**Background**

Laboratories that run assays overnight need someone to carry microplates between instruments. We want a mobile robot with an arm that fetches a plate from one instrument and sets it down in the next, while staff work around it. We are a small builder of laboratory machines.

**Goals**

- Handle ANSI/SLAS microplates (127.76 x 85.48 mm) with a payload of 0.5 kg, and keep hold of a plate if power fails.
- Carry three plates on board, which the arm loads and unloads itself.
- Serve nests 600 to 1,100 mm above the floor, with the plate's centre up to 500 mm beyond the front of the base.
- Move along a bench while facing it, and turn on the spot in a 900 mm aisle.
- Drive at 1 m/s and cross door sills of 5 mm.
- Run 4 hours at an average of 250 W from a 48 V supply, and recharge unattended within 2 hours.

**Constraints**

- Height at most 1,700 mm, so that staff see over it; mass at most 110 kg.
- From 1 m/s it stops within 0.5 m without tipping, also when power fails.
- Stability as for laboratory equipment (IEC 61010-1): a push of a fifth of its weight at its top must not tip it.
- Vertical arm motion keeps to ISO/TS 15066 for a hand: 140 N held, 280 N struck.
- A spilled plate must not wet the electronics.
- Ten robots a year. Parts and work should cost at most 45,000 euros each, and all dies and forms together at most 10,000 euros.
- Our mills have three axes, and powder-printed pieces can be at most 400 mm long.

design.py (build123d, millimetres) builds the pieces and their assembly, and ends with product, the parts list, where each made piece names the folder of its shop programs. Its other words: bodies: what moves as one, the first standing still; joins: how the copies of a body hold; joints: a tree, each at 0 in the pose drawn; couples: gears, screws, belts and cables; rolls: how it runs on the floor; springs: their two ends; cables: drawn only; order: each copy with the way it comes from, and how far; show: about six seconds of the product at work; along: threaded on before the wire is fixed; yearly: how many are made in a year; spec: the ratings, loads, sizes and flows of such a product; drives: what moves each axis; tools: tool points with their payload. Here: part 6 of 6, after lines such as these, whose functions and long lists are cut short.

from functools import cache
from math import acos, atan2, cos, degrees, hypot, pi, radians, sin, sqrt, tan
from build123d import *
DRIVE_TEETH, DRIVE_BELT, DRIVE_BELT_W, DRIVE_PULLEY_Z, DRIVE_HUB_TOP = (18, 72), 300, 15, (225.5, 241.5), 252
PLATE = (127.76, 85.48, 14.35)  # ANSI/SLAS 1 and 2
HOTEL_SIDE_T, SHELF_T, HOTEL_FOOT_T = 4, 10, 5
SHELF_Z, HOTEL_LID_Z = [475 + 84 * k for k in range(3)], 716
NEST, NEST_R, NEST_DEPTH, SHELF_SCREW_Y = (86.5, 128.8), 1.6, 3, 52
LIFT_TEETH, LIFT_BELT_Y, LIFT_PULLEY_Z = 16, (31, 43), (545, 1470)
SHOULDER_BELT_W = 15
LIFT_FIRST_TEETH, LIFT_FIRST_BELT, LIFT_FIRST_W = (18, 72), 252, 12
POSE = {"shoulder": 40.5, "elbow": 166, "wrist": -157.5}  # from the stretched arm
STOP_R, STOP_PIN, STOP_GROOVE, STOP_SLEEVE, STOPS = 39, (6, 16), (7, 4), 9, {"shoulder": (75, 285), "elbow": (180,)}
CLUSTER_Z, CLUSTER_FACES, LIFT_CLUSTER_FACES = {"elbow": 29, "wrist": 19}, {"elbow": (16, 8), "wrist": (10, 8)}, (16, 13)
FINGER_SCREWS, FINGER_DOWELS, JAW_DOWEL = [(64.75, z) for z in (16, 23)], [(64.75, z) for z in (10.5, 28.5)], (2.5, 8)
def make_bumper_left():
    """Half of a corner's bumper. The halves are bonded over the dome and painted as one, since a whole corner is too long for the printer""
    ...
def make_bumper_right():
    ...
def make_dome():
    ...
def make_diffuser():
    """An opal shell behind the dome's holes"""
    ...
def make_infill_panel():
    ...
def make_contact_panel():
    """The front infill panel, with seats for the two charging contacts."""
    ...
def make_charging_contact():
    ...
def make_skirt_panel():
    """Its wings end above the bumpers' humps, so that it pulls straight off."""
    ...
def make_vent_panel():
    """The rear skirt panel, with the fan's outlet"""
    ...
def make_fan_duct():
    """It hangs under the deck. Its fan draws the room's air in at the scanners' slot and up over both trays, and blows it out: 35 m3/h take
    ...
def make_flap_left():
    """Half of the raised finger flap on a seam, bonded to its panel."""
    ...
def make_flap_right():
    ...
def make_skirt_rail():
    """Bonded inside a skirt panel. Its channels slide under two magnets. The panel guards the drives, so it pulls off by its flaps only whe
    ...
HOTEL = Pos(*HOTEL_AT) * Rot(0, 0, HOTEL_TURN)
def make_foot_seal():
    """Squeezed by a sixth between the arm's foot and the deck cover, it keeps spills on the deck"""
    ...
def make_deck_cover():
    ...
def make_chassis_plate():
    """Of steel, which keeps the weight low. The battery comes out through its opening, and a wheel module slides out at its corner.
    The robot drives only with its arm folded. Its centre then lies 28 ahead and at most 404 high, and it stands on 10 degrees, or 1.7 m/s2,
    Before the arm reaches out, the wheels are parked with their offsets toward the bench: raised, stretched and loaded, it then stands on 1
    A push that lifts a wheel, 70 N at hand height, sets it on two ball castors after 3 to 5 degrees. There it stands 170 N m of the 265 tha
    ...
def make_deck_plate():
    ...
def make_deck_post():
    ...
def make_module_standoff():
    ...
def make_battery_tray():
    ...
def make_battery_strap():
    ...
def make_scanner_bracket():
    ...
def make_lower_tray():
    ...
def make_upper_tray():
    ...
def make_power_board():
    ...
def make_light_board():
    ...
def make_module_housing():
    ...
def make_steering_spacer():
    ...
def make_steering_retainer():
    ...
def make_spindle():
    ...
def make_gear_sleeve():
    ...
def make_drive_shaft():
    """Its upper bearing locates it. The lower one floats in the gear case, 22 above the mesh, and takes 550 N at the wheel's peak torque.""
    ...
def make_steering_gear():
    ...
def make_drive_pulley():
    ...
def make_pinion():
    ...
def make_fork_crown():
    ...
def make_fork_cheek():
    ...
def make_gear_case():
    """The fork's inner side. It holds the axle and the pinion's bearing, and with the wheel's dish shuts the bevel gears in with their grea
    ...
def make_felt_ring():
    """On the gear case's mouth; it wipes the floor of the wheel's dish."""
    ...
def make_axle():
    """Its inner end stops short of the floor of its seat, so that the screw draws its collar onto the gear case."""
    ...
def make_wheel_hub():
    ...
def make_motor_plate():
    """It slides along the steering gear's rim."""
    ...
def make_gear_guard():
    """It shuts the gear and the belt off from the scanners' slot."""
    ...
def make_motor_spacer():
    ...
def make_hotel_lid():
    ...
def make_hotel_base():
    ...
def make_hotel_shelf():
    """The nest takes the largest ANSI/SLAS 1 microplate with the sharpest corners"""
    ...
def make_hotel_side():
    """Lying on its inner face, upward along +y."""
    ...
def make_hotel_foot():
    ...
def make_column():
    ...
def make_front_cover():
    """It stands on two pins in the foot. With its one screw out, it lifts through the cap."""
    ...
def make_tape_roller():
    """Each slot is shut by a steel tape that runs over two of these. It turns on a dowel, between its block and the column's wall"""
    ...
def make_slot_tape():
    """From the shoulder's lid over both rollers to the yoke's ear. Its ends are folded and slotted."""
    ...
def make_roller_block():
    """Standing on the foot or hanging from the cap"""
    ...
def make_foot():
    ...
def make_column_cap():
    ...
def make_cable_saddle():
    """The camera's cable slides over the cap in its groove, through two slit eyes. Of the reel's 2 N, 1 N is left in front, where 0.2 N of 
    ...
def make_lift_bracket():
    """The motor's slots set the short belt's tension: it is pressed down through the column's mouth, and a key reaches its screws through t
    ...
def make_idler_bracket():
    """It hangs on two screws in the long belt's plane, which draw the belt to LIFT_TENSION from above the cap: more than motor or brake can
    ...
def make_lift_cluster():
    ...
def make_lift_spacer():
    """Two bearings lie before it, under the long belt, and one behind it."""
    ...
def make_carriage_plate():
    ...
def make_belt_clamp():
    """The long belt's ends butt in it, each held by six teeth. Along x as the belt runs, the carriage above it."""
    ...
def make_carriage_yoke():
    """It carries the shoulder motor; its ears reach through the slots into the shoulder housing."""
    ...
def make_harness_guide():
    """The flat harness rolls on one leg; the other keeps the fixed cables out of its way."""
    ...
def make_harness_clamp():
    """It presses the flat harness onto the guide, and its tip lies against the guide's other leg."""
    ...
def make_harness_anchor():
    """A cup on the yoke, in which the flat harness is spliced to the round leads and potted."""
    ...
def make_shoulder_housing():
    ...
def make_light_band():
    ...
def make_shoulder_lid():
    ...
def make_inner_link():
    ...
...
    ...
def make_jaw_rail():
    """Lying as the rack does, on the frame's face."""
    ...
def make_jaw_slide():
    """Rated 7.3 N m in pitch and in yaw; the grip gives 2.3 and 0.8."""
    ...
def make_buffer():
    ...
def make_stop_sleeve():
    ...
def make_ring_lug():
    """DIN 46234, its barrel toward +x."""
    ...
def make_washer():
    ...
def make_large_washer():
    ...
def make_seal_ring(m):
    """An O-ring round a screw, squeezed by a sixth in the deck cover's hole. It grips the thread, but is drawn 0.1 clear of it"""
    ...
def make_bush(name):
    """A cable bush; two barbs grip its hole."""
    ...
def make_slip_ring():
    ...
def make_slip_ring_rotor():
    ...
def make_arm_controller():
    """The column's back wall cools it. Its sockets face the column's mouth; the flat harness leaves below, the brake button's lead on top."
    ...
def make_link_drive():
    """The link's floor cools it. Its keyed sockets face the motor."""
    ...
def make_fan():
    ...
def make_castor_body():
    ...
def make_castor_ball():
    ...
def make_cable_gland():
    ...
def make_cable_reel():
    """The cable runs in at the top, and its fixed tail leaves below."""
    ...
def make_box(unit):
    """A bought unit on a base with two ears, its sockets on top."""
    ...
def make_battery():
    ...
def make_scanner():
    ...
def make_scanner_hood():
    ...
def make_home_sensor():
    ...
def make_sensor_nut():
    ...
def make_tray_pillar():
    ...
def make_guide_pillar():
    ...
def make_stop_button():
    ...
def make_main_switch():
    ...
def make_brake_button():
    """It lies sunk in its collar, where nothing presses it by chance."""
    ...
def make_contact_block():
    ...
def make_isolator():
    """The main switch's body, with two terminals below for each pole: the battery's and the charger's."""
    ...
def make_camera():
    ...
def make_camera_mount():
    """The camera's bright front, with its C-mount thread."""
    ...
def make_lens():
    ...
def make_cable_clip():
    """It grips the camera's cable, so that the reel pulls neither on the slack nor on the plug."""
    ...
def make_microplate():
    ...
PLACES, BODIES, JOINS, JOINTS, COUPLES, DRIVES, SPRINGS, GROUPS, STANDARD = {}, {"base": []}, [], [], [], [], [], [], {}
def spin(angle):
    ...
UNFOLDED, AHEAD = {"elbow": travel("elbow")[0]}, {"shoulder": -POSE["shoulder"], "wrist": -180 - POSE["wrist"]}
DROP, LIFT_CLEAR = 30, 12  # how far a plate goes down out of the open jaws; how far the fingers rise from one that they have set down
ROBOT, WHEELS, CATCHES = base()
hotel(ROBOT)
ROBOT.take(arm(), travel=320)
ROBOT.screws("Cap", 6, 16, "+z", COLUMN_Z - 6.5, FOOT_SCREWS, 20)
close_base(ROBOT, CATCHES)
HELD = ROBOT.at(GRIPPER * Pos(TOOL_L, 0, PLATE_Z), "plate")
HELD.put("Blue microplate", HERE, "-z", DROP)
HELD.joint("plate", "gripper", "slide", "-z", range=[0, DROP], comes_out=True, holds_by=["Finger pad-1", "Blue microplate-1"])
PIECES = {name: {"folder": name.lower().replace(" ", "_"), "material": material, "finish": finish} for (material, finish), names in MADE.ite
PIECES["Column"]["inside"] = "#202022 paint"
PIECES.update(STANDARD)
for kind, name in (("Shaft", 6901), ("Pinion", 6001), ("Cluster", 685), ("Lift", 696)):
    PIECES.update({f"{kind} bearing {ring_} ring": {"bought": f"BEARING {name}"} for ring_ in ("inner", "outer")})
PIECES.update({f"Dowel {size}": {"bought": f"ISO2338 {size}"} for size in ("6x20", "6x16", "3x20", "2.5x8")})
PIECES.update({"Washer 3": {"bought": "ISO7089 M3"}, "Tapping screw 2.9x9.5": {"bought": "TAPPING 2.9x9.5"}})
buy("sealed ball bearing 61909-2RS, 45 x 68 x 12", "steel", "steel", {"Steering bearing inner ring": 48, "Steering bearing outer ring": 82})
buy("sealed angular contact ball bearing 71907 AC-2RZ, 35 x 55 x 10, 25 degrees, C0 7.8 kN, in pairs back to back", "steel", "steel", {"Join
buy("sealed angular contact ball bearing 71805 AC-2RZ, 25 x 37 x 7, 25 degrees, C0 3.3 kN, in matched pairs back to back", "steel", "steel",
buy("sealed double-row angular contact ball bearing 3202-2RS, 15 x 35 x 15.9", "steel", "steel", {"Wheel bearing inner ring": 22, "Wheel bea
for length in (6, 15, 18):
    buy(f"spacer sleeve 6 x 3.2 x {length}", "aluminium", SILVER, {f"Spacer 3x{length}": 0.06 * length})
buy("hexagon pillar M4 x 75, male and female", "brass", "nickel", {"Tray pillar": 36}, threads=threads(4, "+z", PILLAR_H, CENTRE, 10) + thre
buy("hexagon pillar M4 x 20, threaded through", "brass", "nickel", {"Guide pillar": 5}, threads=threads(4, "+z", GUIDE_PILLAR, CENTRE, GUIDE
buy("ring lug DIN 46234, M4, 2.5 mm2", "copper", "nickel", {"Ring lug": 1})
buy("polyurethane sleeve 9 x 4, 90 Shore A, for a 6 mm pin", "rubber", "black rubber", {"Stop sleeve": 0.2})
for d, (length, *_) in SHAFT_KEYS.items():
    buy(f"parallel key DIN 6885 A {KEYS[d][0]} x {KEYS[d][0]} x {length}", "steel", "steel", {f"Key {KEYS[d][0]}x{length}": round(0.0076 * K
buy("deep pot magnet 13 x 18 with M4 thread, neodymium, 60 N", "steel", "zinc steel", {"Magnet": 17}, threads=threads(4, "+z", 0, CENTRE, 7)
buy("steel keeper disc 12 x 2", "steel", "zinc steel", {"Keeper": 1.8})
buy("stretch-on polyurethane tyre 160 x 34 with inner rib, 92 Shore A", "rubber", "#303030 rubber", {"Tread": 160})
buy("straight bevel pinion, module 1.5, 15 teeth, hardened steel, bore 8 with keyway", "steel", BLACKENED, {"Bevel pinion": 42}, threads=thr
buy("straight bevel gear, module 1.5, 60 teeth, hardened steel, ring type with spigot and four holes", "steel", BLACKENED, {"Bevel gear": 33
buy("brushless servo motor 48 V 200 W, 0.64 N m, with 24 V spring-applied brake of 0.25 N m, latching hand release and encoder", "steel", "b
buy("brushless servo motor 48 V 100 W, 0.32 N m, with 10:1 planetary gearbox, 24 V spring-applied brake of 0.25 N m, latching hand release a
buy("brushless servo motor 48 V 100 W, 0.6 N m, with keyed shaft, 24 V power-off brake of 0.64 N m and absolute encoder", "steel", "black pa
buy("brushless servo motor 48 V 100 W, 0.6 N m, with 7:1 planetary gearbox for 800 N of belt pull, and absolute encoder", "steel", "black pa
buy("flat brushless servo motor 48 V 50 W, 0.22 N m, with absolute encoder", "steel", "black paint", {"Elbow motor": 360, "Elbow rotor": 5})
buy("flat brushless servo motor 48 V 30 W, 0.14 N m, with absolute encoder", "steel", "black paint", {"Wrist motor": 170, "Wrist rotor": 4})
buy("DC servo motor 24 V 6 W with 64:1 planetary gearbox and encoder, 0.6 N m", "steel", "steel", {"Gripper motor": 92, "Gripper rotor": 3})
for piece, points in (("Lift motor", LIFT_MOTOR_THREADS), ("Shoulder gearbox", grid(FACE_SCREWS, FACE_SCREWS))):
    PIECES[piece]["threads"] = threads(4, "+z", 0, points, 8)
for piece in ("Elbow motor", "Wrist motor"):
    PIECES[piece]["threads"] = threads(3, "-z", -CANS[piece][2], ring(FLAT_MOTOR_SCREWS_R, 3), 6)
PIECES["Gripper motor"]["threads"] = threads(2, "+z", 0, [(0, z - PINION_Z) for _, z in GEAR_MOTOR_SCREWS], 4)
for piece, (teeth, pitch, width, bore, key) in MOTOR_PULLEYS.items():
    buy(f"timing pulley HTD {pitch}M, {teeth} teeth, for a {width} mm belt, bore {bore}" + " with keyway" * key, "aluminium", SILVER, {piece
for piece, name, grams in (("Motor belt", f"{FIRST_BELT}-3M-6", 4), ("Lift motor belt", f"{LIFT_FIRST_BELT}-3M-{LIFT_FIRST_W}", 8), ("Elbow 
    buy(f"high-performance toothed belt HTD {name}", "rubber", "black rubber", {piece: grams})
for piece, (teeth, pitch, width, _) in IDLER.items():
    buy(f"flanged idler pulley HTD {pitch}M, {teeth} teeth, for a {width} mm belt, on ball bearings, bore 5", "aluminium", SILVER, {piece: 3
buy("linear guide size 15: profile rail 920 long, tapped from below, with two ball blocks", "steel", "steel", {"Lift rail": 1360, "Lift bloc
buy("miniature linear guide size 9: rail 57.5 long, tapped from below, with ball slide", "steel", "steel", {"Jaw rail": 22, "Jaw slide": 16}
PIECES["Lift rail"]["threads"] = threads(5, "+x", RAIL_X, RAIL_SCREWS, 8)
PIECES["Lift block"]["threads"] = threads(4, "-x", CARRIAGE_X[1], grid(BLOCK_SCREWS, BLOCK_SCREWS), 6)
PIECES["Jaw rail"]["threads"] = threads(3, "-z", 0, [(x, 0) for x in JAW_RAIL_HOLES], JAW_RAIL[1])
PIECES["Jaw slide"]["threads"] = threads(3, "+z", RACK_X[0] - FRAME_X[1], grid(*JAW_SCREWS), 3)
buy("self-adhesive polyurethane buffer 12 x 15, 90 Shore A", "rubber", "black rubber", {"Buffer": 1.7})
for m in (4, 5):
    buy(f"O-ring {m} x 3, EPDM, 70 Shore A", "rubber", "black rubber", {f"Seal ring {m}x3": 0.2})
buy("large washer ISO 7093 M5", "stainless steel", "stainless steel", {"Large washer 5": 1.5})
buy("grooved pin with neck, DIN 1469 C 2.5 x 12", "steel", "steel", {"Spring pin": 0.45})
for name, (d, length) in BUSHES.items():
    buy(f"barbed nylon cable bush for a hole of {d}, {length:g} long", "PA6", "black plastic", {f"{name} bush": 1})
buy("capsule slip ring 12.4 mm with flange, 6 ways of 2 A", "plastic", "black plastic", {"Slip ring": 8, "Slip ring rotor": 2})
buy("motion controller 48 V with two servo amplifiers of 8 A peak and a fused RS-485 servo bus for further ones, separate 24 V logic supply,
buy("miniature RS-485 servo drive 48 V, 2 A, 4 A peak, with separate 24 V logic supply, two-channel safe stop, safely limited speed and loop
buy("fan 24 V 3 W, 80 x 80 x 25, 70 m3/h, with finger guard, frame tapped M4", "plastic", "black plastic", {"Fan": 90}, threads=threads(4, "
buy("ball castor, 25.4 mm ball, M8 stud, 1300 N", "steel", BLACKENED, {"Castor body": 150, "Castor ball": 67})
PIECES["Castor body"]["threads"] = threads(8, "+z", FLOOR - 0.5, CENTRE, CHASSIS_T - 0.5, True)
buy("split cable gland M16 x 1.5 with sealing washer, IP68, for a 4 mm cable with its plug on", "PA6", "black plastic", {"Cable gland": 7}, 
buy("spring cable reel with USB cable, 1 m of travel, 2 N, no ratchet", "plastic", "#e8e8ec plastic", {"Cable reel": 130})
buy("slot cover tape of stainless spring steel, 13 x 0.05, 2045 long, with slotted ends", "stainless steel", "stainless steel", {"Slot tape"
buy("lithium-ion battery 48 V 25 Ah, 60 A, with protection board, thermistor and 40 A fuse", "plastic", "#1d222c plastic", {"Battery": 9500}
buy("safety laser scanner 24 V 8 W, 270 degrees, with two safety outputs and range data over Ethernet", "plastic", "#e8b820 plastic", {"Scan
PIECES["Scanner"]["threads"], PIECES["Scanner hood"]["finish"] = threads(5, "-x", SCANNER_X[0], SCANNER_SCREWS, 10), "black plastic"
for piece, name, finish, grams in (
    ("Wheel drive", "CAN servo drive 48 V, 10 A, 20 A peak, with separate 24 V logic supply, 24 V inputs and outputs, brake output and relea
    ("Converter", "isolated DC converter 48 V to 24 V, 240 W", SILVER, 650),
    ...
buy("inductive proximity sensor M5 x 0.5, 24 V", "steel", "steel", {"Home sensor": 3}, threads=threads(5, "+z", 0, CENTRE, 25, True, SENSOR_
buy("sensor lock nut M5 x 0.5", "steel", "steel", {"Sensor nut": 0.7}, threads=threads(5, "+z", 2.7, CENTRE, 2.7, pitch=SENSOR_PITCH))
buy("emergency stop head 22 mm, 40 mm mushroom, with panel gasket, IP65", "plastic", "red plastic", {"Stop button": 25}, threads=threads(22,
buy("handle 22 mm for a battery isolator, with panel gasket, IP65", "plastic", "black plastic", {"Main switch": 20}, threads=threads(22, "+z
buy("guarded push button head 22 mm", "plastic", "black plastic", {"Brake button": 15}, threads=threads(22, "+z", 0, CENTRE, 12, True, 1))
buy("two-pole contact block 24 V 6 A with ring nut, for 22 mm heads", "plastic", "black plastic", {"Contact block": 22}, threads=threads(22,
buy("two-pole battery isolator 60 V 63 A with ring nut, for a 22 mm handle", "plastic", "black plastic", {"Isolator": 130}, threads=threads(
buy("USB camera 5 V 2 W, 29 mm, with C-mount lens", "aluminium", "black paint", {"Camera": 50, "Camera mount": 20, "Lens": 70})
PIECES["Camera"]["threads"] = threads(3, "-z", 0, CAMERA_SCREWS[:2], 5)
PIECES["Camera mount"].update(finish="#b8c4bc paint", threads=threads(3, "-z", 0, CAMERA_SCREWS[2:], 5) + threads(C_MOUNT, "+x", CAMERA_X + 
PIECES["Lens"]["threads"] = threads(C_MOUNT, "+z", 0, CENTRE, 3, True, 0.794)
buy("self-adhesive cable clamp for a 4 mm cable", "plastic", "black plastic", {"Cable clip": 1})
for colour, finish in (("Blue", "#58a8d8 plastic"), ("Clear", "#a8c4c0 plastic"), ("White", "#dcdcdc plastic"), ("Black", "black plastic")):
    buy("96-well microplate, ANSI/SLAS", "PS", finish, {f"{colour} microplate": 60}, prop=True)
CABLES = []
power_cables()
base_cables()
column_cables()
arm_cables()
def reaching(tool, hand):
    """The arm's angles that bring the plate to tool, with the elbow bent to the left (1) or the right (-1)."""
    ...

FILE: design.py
FOLDED = {**AHEAD, "elbow": 180 - POSE["elbow"]}  # the arm changes hand here, the plate pointing ahead
NEST_IN = HOTEL * spin(-90)
NEST_LIFT = round(SHELF_Z[-1] + SHELF_T - NEST_DEPTH + PLATE[2] + 0.1 - HELD.place.position.Z, 2)


def copies(piece, shape):
    return [place * shape for place in PLACES[piece]]


if __name__ == "__main__":
    assembly = Compound(children=[
        *copies("Chassis plate", make_chassis_plate()),  # Chassis plate
        *copies("Scanner bracket", make_scanner_bracket()),  # Scanner bracket
        *copies("Contact panel", make_contact_panel()),  # Contact panel
        *copies("Charging contact", make_charging_contact()),  # Charging contact
        *copies("Infill panel", make_infill_panel()),  # Infill panel
        *copies("Deck post", make_deck_post()),  # Deck post
        *copies("Wheel hub", make_wheel_hub()),  # Wheel hub
        *copies("Axle", make_axle()),  # Axle
        *copies("Spindle", make_spindle()),  # Spindle
        *copies("Fork crown", make_fork_crown()),  # Fork crown
        *copies("Drive shaft", make_drive_shaft()),  # Drive shaft
        *copies("Fork cheek", make_fork_cheek()),  # Fork cheek
        *copies("Gear case", make_gear_case()),  # Gear case
        *copies("Felt ring", make_felt_ring()),  # Felt ring
        *copies("Module housing", make_module_housing()),  # Module housing
        *copies("Steering spacer", make_steering_spacer()),  # Steering spacer
        *copies("Steering retainer", make_steering_retainer()),  # Steering retainer
        *copies("Light board", make_light_board()),  # Light board
        *copies("Module standoff", make_module_standoff()),  # Module standoff
        *copies("Steering gear", make_steering_gear()),  # Steering gear
        *copies("Gear sleeve", make_gear_sleeve()),  # Gear sleeve
        *copies("Drive pulley", make_drive_pulley()),  # Drive pulley
        *copies("Motor spacer", make_motor_spacer()),  # Motor spacer
        *copies("Motor plate", make_motor_plate()),  # Motor plate
        *copies("Pinion", make_pinion()),  # Pinion
        *copies("Gear guard", make_gear_guard()),  # Gear guard

        *copies("Lower tray", make_lower_tray()),  # Lower tray
        *copies("Power board", make_power_board()),  # Power board
        *copies("Upper tray", make_upper_tray()),  # Upper tray
        *copies("Deck plate", make_deck_plate()),  # Deck plate
        *copies("Deck cover", make_deck_cover()),  # Deck cover
        *copies("Hotel foot", make_hotel_foot()),  # Hotel foot
        *copies("Hotel base", make_hotel_base()),  # Hotel base
        *copies("Hotel side", make_hotel_side()),  # Hotel side
        *copies("Hotel shelf", make_hotel_shelf()),  # Hotel shelf
        *copies("Hotel lid", make_hotel_lid()),  # Hotel lid
        *copies("Gripper frame", make_gripper_frame()),  # Gripper frame
        *copies("Jaw pinion", make_jaw_pinion()),  # Jaw pinion
        *copies("Jaw rack", make_jaw_rack()),  # Jaw rack
        *copies("Jaw spring", make_jaw_spring()),  # Jaw spring
        *copies("Gripper body", make_gripper_body()),  # Gripper body
        *copies("Gripper board", make_gripper_board()),  # Gripper board
        *copies("Finger mount", make_finger_mount()),  # Finger mount
        *copies("Finger", make_finger()),  # Finger
        *copies("Finger pad", make_finger_pad()),  # Finger pad
        *copies("Gripper lid", make_gripper_lid()),  # Gripper lid
        *copies("Wrist shaft", make_wrist_shaft()),  # Wrist shaft
        *copies("Outer link", make_outer_link()),  # Outer link
        *copies("Wrist retainer", make_wrist_retainer()),  # Wrist retainer
        *copies("Wrist pulley", make_wrist_pulley()),  # Wrist pulley
        *copies("Tension block", make_tension_block()),  # Tension block
        *copies("Elbow cluster", make_cluster("elbow")),  # Elbow cluster
        *copies("Wrist cluster", make_cluster("wrist")),  # Wrist cluster
        *copies("Elbow spacer", make_cluster_spacer("elbow")),  # Elbow spacer
        *copies("Wrist spacer", make_cluster_spacer("wrist")),  # Wrist spacer
        *copies("Slip ring bridge", make_slip_ring_bridge()),  # Slip ring bridge
        *copies("Outer lid", make_outer_lid()),  # Outer lid
        *copies("Joint shaft", make_joint_shaft()),  # Joint shaft
        *copies("Inner link", make_inner_link()),  # Inner link
        *copies("Joint spacer", make_joint_spacer()),  # Joint spacer
        *copies("Joint retainer", make_joint_retainer()),  # Joint retainer
        *copies("Shoulder pulley", make_shoulder_pulley()),  # Shoulder pulley
        *copies("Elbow pulley", make_elbow_pulley()),  # Elbow pulley
        *copies("Inner lid", make_inner_lid()),  # Inner lid
        *copies("Camera plate", make_camera_plate()),  # Camera plate
        *copies("Shoulder housing", make_shoulder_housing()),  # Shoulder housing
        *copies("Carriage plate", make_carriage_plate()),  # Carriage plate
        *copies("Carriage yoke", make_carriage_yoke()),  # Carriage yoke
        *copies("Belt clamp", make_belt_clamp()),  # Belt clamp
        *copies("Foot", make_foot()),  # Foot
        *copies("Lift bracket", make_lift_bracket()),  # Lift bracket
        *copies("Lift cluster", make_lift_cluster()),  # Lift cluster
        *copies("Lift spacer", make_lift_spacer()),  # Lift spacer
        *copies("Column cap", make_column_cap()),  # Column cap
        *copies("Idler bracket", make_idler_bracket()),  # Idler bracket
        *copies("Column", make_column()),  # Column
        *copies("Roller block", make_roller_block()),  # Roller block
        *copies("Tape roller", make_tape_roller()),  # Tape roller
        *copies("Harness guide", make_harness_guide()),  # Harness guide
        *copies("Harness clamp", make_harness_clamp()),  # Harness clamp
        *copies("Harness anchor", make_harness_anchor()),  # Harness anchor
        *copies("Light band", make_light_band()),  # Light band
        *copies("Shoulder lid", make_shoulder_lid()),  # Shoulder lid
        *copies("Front cover", make_front_cover()),  # Front cover
        *copies("Battery tray", make_battery_tray()),  # Battery tray
        *copies("Battery strap", make_battery_strap()),  # Battery strap
        *copies("Skirt panel", make_skirt_panel()),  # Skirt panel
        *copies("Vent panel", make_vent_panel()),  # Vent panel
        *copies("Fan duct", make_fan_duct()),  # Fan duct
        *copies("Foot seal", make_foot_seal()),  # Foot seal
        *copies("Shoulder tray", make_shoulder_tray()),  # Shoulder tray
        *copies("Elbow tray", make_elbow_tray()),  # Elbow tray
        *copies("Cable saddle", make_cable_saddle()),  # Cable saddle
        *copies("Skirt rail", make_skirt_rail()),  # Skirt rail
        *copies("Flap left", make_flap_left()),  # Flap left
        *copies("Flap right", make_flap_right()),  # Flap right
        *copies("Bumper left", make_bumper_left()),  # Bumper left
        *copies("Bumper right", make_bumper_right()),  # Bumper right
        *copies("Dome", make_dome()),  # Dome
        *copies("Diffuser", make_diffuser()),  # Diffuser
        *copies("Scanner", make_scanner()),  # Scanner
        *copies("Scanner hood", make_scanner_hood()),  # Scanner hood
        *copies("Wheel drive", make_box("Wheel drive")),  # Wheel drive
        *copies("Tread", make_tread()),  # Tread
        *copies("Wheel bearing inner ring", make_inner_ring("Wheel")),  # Wheel bearing inner ring
        *copies("Wheel bearing outer ring", make_outer_ring("Wheel")),  # Wheel bearing outer ring
        *copies("Bevel gear", make_bevel_gear()),  # Bevel gear
        *copies("Shaft bearing inner ring", make_inner_ring("Shaft")),  # Shaft bearing inner ring
        *copies("Shaft bearing outer ring", make_outer_ring("Shaft")),  # Shaft bearing outer ring
        *copies("Pinion bearing inner ring", make_inner_ring("Pinion")),  # Pinion bearing inner ring
        *copies("Pinion bearing outer ring", make_outer_ring("Pinion")),  # Pinion bearing outer ring
        *copies("Key 2x14", make_key(8)),  # Key 2x14
        *copies("Bevel pinion", make_bevel_pinion()),  # Bevel pinion
        *copies("Steering bearing inner ring", make_inner_ring("Steering")),  # Steering bearing inner ring
        *copies("Steering bearing outer ring", make_outer_ring("Steering")),  # Steering bearing outer ring
        *copies("Home sensor", make_home_sensor()),  # Home sensor
        *copies("Sensor nut", make_sensor_nut()),  # Sensor nut
        *copies("Spacer 3x18", make_spacer(18)),  # Spacer 3x18
        *copies("Key 4x20", make_key(12)),  # Key 4x20
        *copies("Drive motor", make_drive_motor()),  # Drive motor
        *copies("Drive brake", make_can("Drive brake")),  # Drive brake
        *copies("Drive encoder", make_can("Drive encoder")),  # Drive encoder
        *copies("Drive rotor", make_rotor(10, 30)),  # Drive rotor
        *copies("Drive motor pulley", make_motor_pulley("Drive motor pulley")),  # Drive motor pulley
        *copies("Steering gearbox", make_steering_gearbox()),  # Steering gearbox
        *copies("Steering motor", make_can("Steering motor")),  # Steering motor
        *copies("Steering brake", make_can("Steering brake")),  # Steering brake
        *copies("Steering encoder", make_can("Steering encoder")),  # Steering encoder
        *copies("Steering rotor", make_rotor(10, 38, keyed=True)),  # Steering rotor
        *copies("Drive belt", make_belt(DRIVE_LOOP, DRIVE_BELT_W)),  # Drive belt
        *copies("Tray bush", make_bush("Tray")),  # Tray bush
        *copies("Spacer 3x6", make_spacer(6)),  # Spacer 3x6
        *copies("Converter", make_box("Converter")),  # Converter
        *copies("Contactor", make_box("Contactor")),  # Contactor
        *copies("Precharge resistor", make_box("Precharge resistor")),  # Precharge resistor
        *copies("Charging diode", make_box("Charging diode")),  # Charging diode
        *copies("Ring lug", make_ring_lug()),  # Ring lug
        *copies("Brake chopper", make_box("Brake chopper")),  # Brake chopper
        *copies("Tray pillar", make_tray_pillar()),  # Tray pillar
        *copies("Computer", make_box("Computer")),  # Computer
        *copies("Safety controller", make_box("Safety controller")),  # Safety controller
        *copies("Network switch", make_box("Network switch")),  # Network switch
        *copies("Dowel 6x20", make_pin(6, 20)),  # Dowel 6x20
        *copies("Foot bush", make_bush("Foot")),  # Foot bush
        *copies("Magnet", make_magnet()),  # Magnet
        *copies("Stop button", make_stop_button()),  # Stop button
        *copies("Contact block", make_contact_block()),  # Contact block
        *copies("Main switch", make_main_switch()),  # Main switch
        *copies("Isolator", make_isolator()),  # Isolator
        *copies("Cable gland", make_cable_gland()),  # Cable gland
        *copies("Cable reel", make_cable_reel()),  # Cable reel
        *copies("Fan", make_fan()),  # Fan
        *copies("Castor body", make_castor_body()),  # Castor body
        *copies("Castor ball", make_castor_ball()),  # Castor ball
        *copies("Link drive", make_link_drive()),  # Link drive
        *copies("Slot tape", make_slot_tape()),  # Slot tape
        *copies("Dowel 2.5x8", make_pin(*JAW_DOWEL)),  # Dowel 2.5x8
        *copies("Black microplate", make_microplate()),  # Black microplate
        *copies("White microplate", make_microplate()),  # White microplate
        *copies("Clear microplate", make_microplate()),  # Clear microplate
        *copies("Gripper motor", make_gripper_motor()),  # Gripper motor
        *copies("Gripper rotor", make_rotor(4, 21)),  # Gripper rotor
        *copies("Jaw rail", make_jaw_rail()),  # Jaw rail
        *copies("Jaw slide", make_jaw_slide()),  # Jaw slide
        *copies("Spring pin", make_spring_pin()),  # Spring pin
        *copies("Wrist bearing inner ring", make_inner_ring("Wrist")),  # Wrist bearing inner ring
        *copies("Wrist bearing outer ring", make_outer_ring("Wrist")),  # Wrist bearing outer ring
        *copies("Wrist motor", make_flat_motor("Wrist motor")),  # Wrist motor
        *copies("Wrist rotor", make_rotor(5, 14)),  # Wrist rotor
        *copies("Motor pulley", make_motor_pulley("Motor pulley")),  # Motor pulley
        *copies("Cluster bearing inner ring", make_inner_ring("Cluster")),  # Cluster bearing inner ring
        *copies("Cluster bearing outer ring", make_outer_ring("Cluster")),  # Cluster bearing outer ring
        *copies("Wrist belt", make_belt(SECOND_LOOP["wrist"], CLUSTER_FACES["wrist"][0] - 1)),  # Wrist belt
        *copies("Motor belt", make_belt(FIRST_LOOP, 6)),  # Motor belt
        *copies("Spacer 3x15", make_spacer(15)),  # Spacer 3x15
        *copies("Slip ring", make_slip_ring()),  # Slip ring
        *copies("Slip ring rotor", make_slip_ring_rotor()),  # Slip ring rotor
        *copies("Dowel 6x16", make_pin(*STOP_PIN)),  # Dowel 6x16
        *copies("Stop sleeve", make_stop_sleeve()),  # Stop sleeve
        *copies("Joint bearing inner ring", make_inner_ring("Joint")),  # Joint bearing inner ring
        *copies("Joint bearing outer ring", make_outer_ring("Joint")),  # Joint bearing outer ring
        *copies("Joint bush", make_bush("Joint")),  # Joint bush
        *copies("Elbow motor", make_flat_motor("Elbow motor")),  # Elbow motor
        *copies("Elbow rotor", make_rotor(5, 20)),  # Elbow rotor
        *copies("Elbow belt", make_belt(SECOND_LOOP["elbow"], CLUSTER_FACES["elbow"][0] - 1)),  # Elbow belt
        *copies("Camera", make_camera()),  # Camera
        *copies("Camera mount", make_camera_mount()),  # Camera mount
        *copies("Lens", make_lens()),  # Lens
        *copies("Lift rail", make_lift_rail()),  # Lift rail
        *copies("Lift block", make_lift_block()),  # Lift block
        *copies("Shoulder gearbox", make_shoulder_gearbox()),  # Shoulder gearbox
        *copies("Shoulder motor", make_can("Shoulder motor")),  # Shoulder motor
        *copies("Shoulder encoder", make_can("Shoulder encoder")),  # Shoulder encoder
        *copies("Shoulder rotor", make_rotor(10, 44, keyed=True)),  # Shoulder rotor
        *copies("Shoulder motor pulley", make_motor_pulley("Shoulder motor pulley")),  # Shoulder motor pulley
        *copies("Shoulder idler sleeve", make_idler_sleeve("Shoulder idler")),  # Shoulder idler sleeve
        *copies("Shoulder idler", make_idler("Shoulder idler")),  # Shoulder idler
        *copies("Dowel 3x20", make_pin(3, 20)),  # Dowel 3x20
        *copies("Lift motor", make_lift_motor()),  # Lift motor
        *copies("Lift brake", make_can("Lift brake")),  # Lift brake
        *copies("Lift encoder", make_can("Lift encoder")),  # Lift encoder
        *copies("Lift rotor", make_rotor(8, 24, keyed=True)),  # Lift rotor
        *copies("Lift motor pulley", make_motor_pulley("Lift motor pulley")),  # Lift motor pulley
        *copies("Lift bearing inner ring", make_inner_ring("Lift")),  # Lift bearing inner ring
        *copies("Lift bearing outer ring", make_outer_ring("Lift")),  # Lift bearing outer ring
        *copies("Lift motor belt", make_belt(LIFT_FIRST_LOOP, LIFT_FIRST_W)),  # Lift motor belt
        *copies("Buffer", make_buffer()),  # Buffer
        *copies("Lift idler sleeve", make_idler_sleeve("Lift idler")),  # Lift idler sleeve
        *copies("Lift idler", make_idler("Lift idler")),  # Lift idler
        *copies("Arm controller", make_arm_controller()),  # Arm controller
        *copies("Guide pillar", make_guide_pillar()),  # Guide pillar
        *copies("Washer 3", make_washer()),  # Washer 3
        *copies("Large washer 5", make_large_washer()),  # Large washer 5
        *copies("Seal ring 4x3", make_seal_ring(4)),  # Seal ring 4x3
        *copies("Seal ring 5x3", make_seal_ring(5)),  # Seal ring 5x3
        *copies("Brake button", make_brake_button()),  # Brake button
        *copies("Shoulder belt", make_belt(SHOULDER_LOOP, SHOULDER_BELT_W, 5)),  # Shoulder belt
        *copies("Cable clip", make_cable_clip()),  # Cable clip
        *copies("Lift belt", make_belt(LIFT_LOOP, LIFT_BELT_Y[1] - LIFT_BELT_Y[0], 5)),  # Lift belt
        *copies("Battery", make_battery()),  # Battery
        *copies("Keeper", make_keeper()),  # Keeper
        *copies("Blue microplate", make_microplate()),  # Blue microplate
        *copies("Button screw M3x6", make_button_screw(3, 6)),  # Button screw M3x6
        *copies("Button screw M3x8", make_button_screw(3, 8)),  # Button screw M3x8
        *copies("Button screw M3x16", make_button_screw(3, 16)),  # Button screw M3x16
        *copies("Button screw M3x25", make_button_screw(3, 25)),  # Button screw M3x25
        *copies("Button screw M4x6", make_button_screw(4, 6)),  # Button screw M4x6
        *copies("Button screw M4x8", make_button_screw(4, 8)),  # Button screw M4x8
        *copies("Button screw M4x16", make_button_screw(4, 16)),  # Button screw M4x16
        *copies("Button screw M5x12", make_button_screw(5, 12)),  # Button screw M5x12
        *copies("Button screw M5x20", make_button_screw(5, 20)),  # Button screw M5x20
        *copies("Button screw M5x25", make_button_screw(5, 25)),  # Button screw M5x25
        *copies("Button screw M5x30", make_button_screw(5, 30)),  # Button screw M5x30
        *copies("Button screw M5x40", make_button_screw(5, 40)),  # Button screw M5x40
        *copies("Button screw M6x20", make_button_screw(6, 20)),  # Button screw M6x20
        *copies("Cap screw M2x3", make_cap_screw(2, 3)),  # Cap screw M2x3
        *copies("Cap screw M2x6", make_cap_screw(2, 6)),  # Cap screw M2x6
        *copies("Cap screw M2.5x6", make_cap_screw(2.5, 6)),  # Cap screw M2.5x6
        *copies("Cap screw M2.5x16", make_cap_screw(2.5, 16)),  # Cap screw M2.5x16
        *copies("Cap screw M3x6", make_cap_screw(3, 6)),  # Cap screw M3x6
        *copies("Cap screw M3x8", make_cap_screw(3, 8)),  # Cap screw M3x8
        *copies("Cap screw M3x10", make_cap_screw(3, 10)),  # Cap screw M3x10
        *copies("Cap screw M3x12", make_cap_screw(3, 12)),  # Cap screw M3x12
        *copies("Cap screw M3x16", make_cap_screw(3, 16)),  # Cap screw M3x16
        *copies("Cap screw M3x20", make_cap_screw(3, 20)),  # Cap screw M3x20
        *copies("Cap screw M3x30", make_cap_screw(3, 30)),  # Cap screw M3x30
        *copies("Cap screw M4x8", make_cap_screw(4, 8)),  # Cap screw M4x8
        *copies("Cap screw M4x10", make_cap_screw(4, 10)),  # Cap screw M4x10
        *copies("Cap screw M4x12", make_cap_screw(4, 12)),  # Cap screw M4x12
        *copies("Cap screw M4x16", make_cap_screw(4, 16)),  # Cap screw M4x16
        *copies("Cap screw M4x20", make_cap_screw(4, 20)),  # Cap screw M4x20
        *copies("Cap screw M5x10", make_cap_screw(5, 10)),  # Cap screw M5x10
        *copies("Cap screw M5x12", make_cap_screw(5, 12)),  # Cap screw M5x12
        *copies("Cap screw M5x20", make_cap_screw(5, 20)),  # Cap screw M5x20
        *copies("Cap screw M5x25", make_cap_screw(5, 25)),  # Cap screw M5x25
        *copies("Cap screw M5x55", make_cap_screw(5, 55)),  # Cap screw M5x55
        *copies("Cap screw M6x16", make_cap_screw(6, 16)),  # Cap screw M6x16
        *copies("Cap screw M6x25", make_cap_screw(6, 25)),  # Cap screw M6x25
        *copies("Cap screw M6x35", make_cap_screw(6, 35)),  # Cap screw M6x35
        *copies("Countersunk screw M3x8", make_countersunk_screw(3, 8)),  # Countersunk screw M3x8
        *copies("Countersunk screw M3x10", make_countersunk_screw(3, 10)),  # Countersunk screw M3x10
        *copies("Countersunk screw M3x12", make_countersunk_screw(3, 12)),  # Countersunk screw M3x12
        *copies("Countersunk screw M3x20", make_countersunk_screw(3, 20)),  # Countersunk screw M3x20
        *copies("Countersunk screw M4x10", make_countersunk_screw(4, 10)),  # Countersunk screw M4x10
        *copies("Countersunk screw M4x12", make_countersunk_screw(4, 12)),  # Countersunk screw M4x12
        *copies("Countersunk screw M4x16", make_countersunk_screw(4, 16)),  # Countersunk screw M4x16
        *copies("Countersunk screw M4x20", make_countersunk_screw(4, 20)),  # Countersunk screw M4x20
        *copies("Countersunk screw M4x25", make_countersunk_screw(4, 25)),  # Countersunk screw M4x25
        *copies("Countersunk screw M5x16", make_countersunk_screw(5, 16)),  # Countersunk screw M5x16
        *copies("Countersunk screw M6x25", make_countersunk_screw(6, 25)),  # Countersunk screw M6x25
        *copies("Countersunk screw M8x25", make_countersunk_screw(8, 25)),  # Countersunk screw M8x25
        *copies("Set screw M3x4", make_set_screw(3, 4)),  # Set screw M3x4
        *copies("Set screw M4x4", make_set_screw(4, 4)),  # Set screw M4x4
        *copies("Set screw M4x5", make_set_screw(4, 5)),  # Set screw M4x5
        *copies("Tapping screw 2.9x9.5", make_tapping_screw(2.9, 9.5)),  # Tapping screw 2.9x9.5
    ])

product = {
    "name": "Laboratory mobile manipulator",
    "yearly": 10,
    "pieces": PIECES,
    "bodies": BODIES,
    "joins": JOINS,
    "joints": JOINTS,
    "couples": COUPLES,
    "drives": DRIVES,
    "springs": SPRINGS,
    "rolls": {"along": [1, 0, 0], "wheels": WHEELS},
    "tools": [{"on": "Gripper body-1", "at": HELD.point(0, 0, PLATE[2] / 2), "payload_kg": 0.5}],
    "cables": CABLES,
    "order": GROUPS + ROBOT.steps,
    "show": [
        {"light": True, "seconds": 0.1},
        {"move": {"roll": -350}, "seconds": 1},
        {"move": {**{f"steer {n}": 90 for n in (1, 2, 3)}, "lift": 220}, "seconds": 0.7},
        {"move": reaching(Pos(-720, -330) * spin(200), 1), "seconds": 1},
        {"move": FOLDED, "seconds": 1},
        {"move": {**reaching(NEST_IN * Pos(-160, 0), -1), "lift": NEST_LIFT + 8}, "seconds": 1.4},
        *({"move": reaching(NEST_IN * Pos(-out, 0), -1), "seconds": 0.15, "steady": True} for out in (120, 80, 40, 0)),
        {"move": {"lift": NEST_LIFT}, "seconds": 0.2},
        {"move": {"left jaw": 1}, "seconds": 0.1},
        {"move": {"lift": NEST_LIFT + LIFT_CLEAR, "plate": LIFT_CLEAR}, "seconds": 0.3},
    ],
    "spec": {"grams": 90000, "volts": 48, "watts": 250, "run_hours": 4},
}
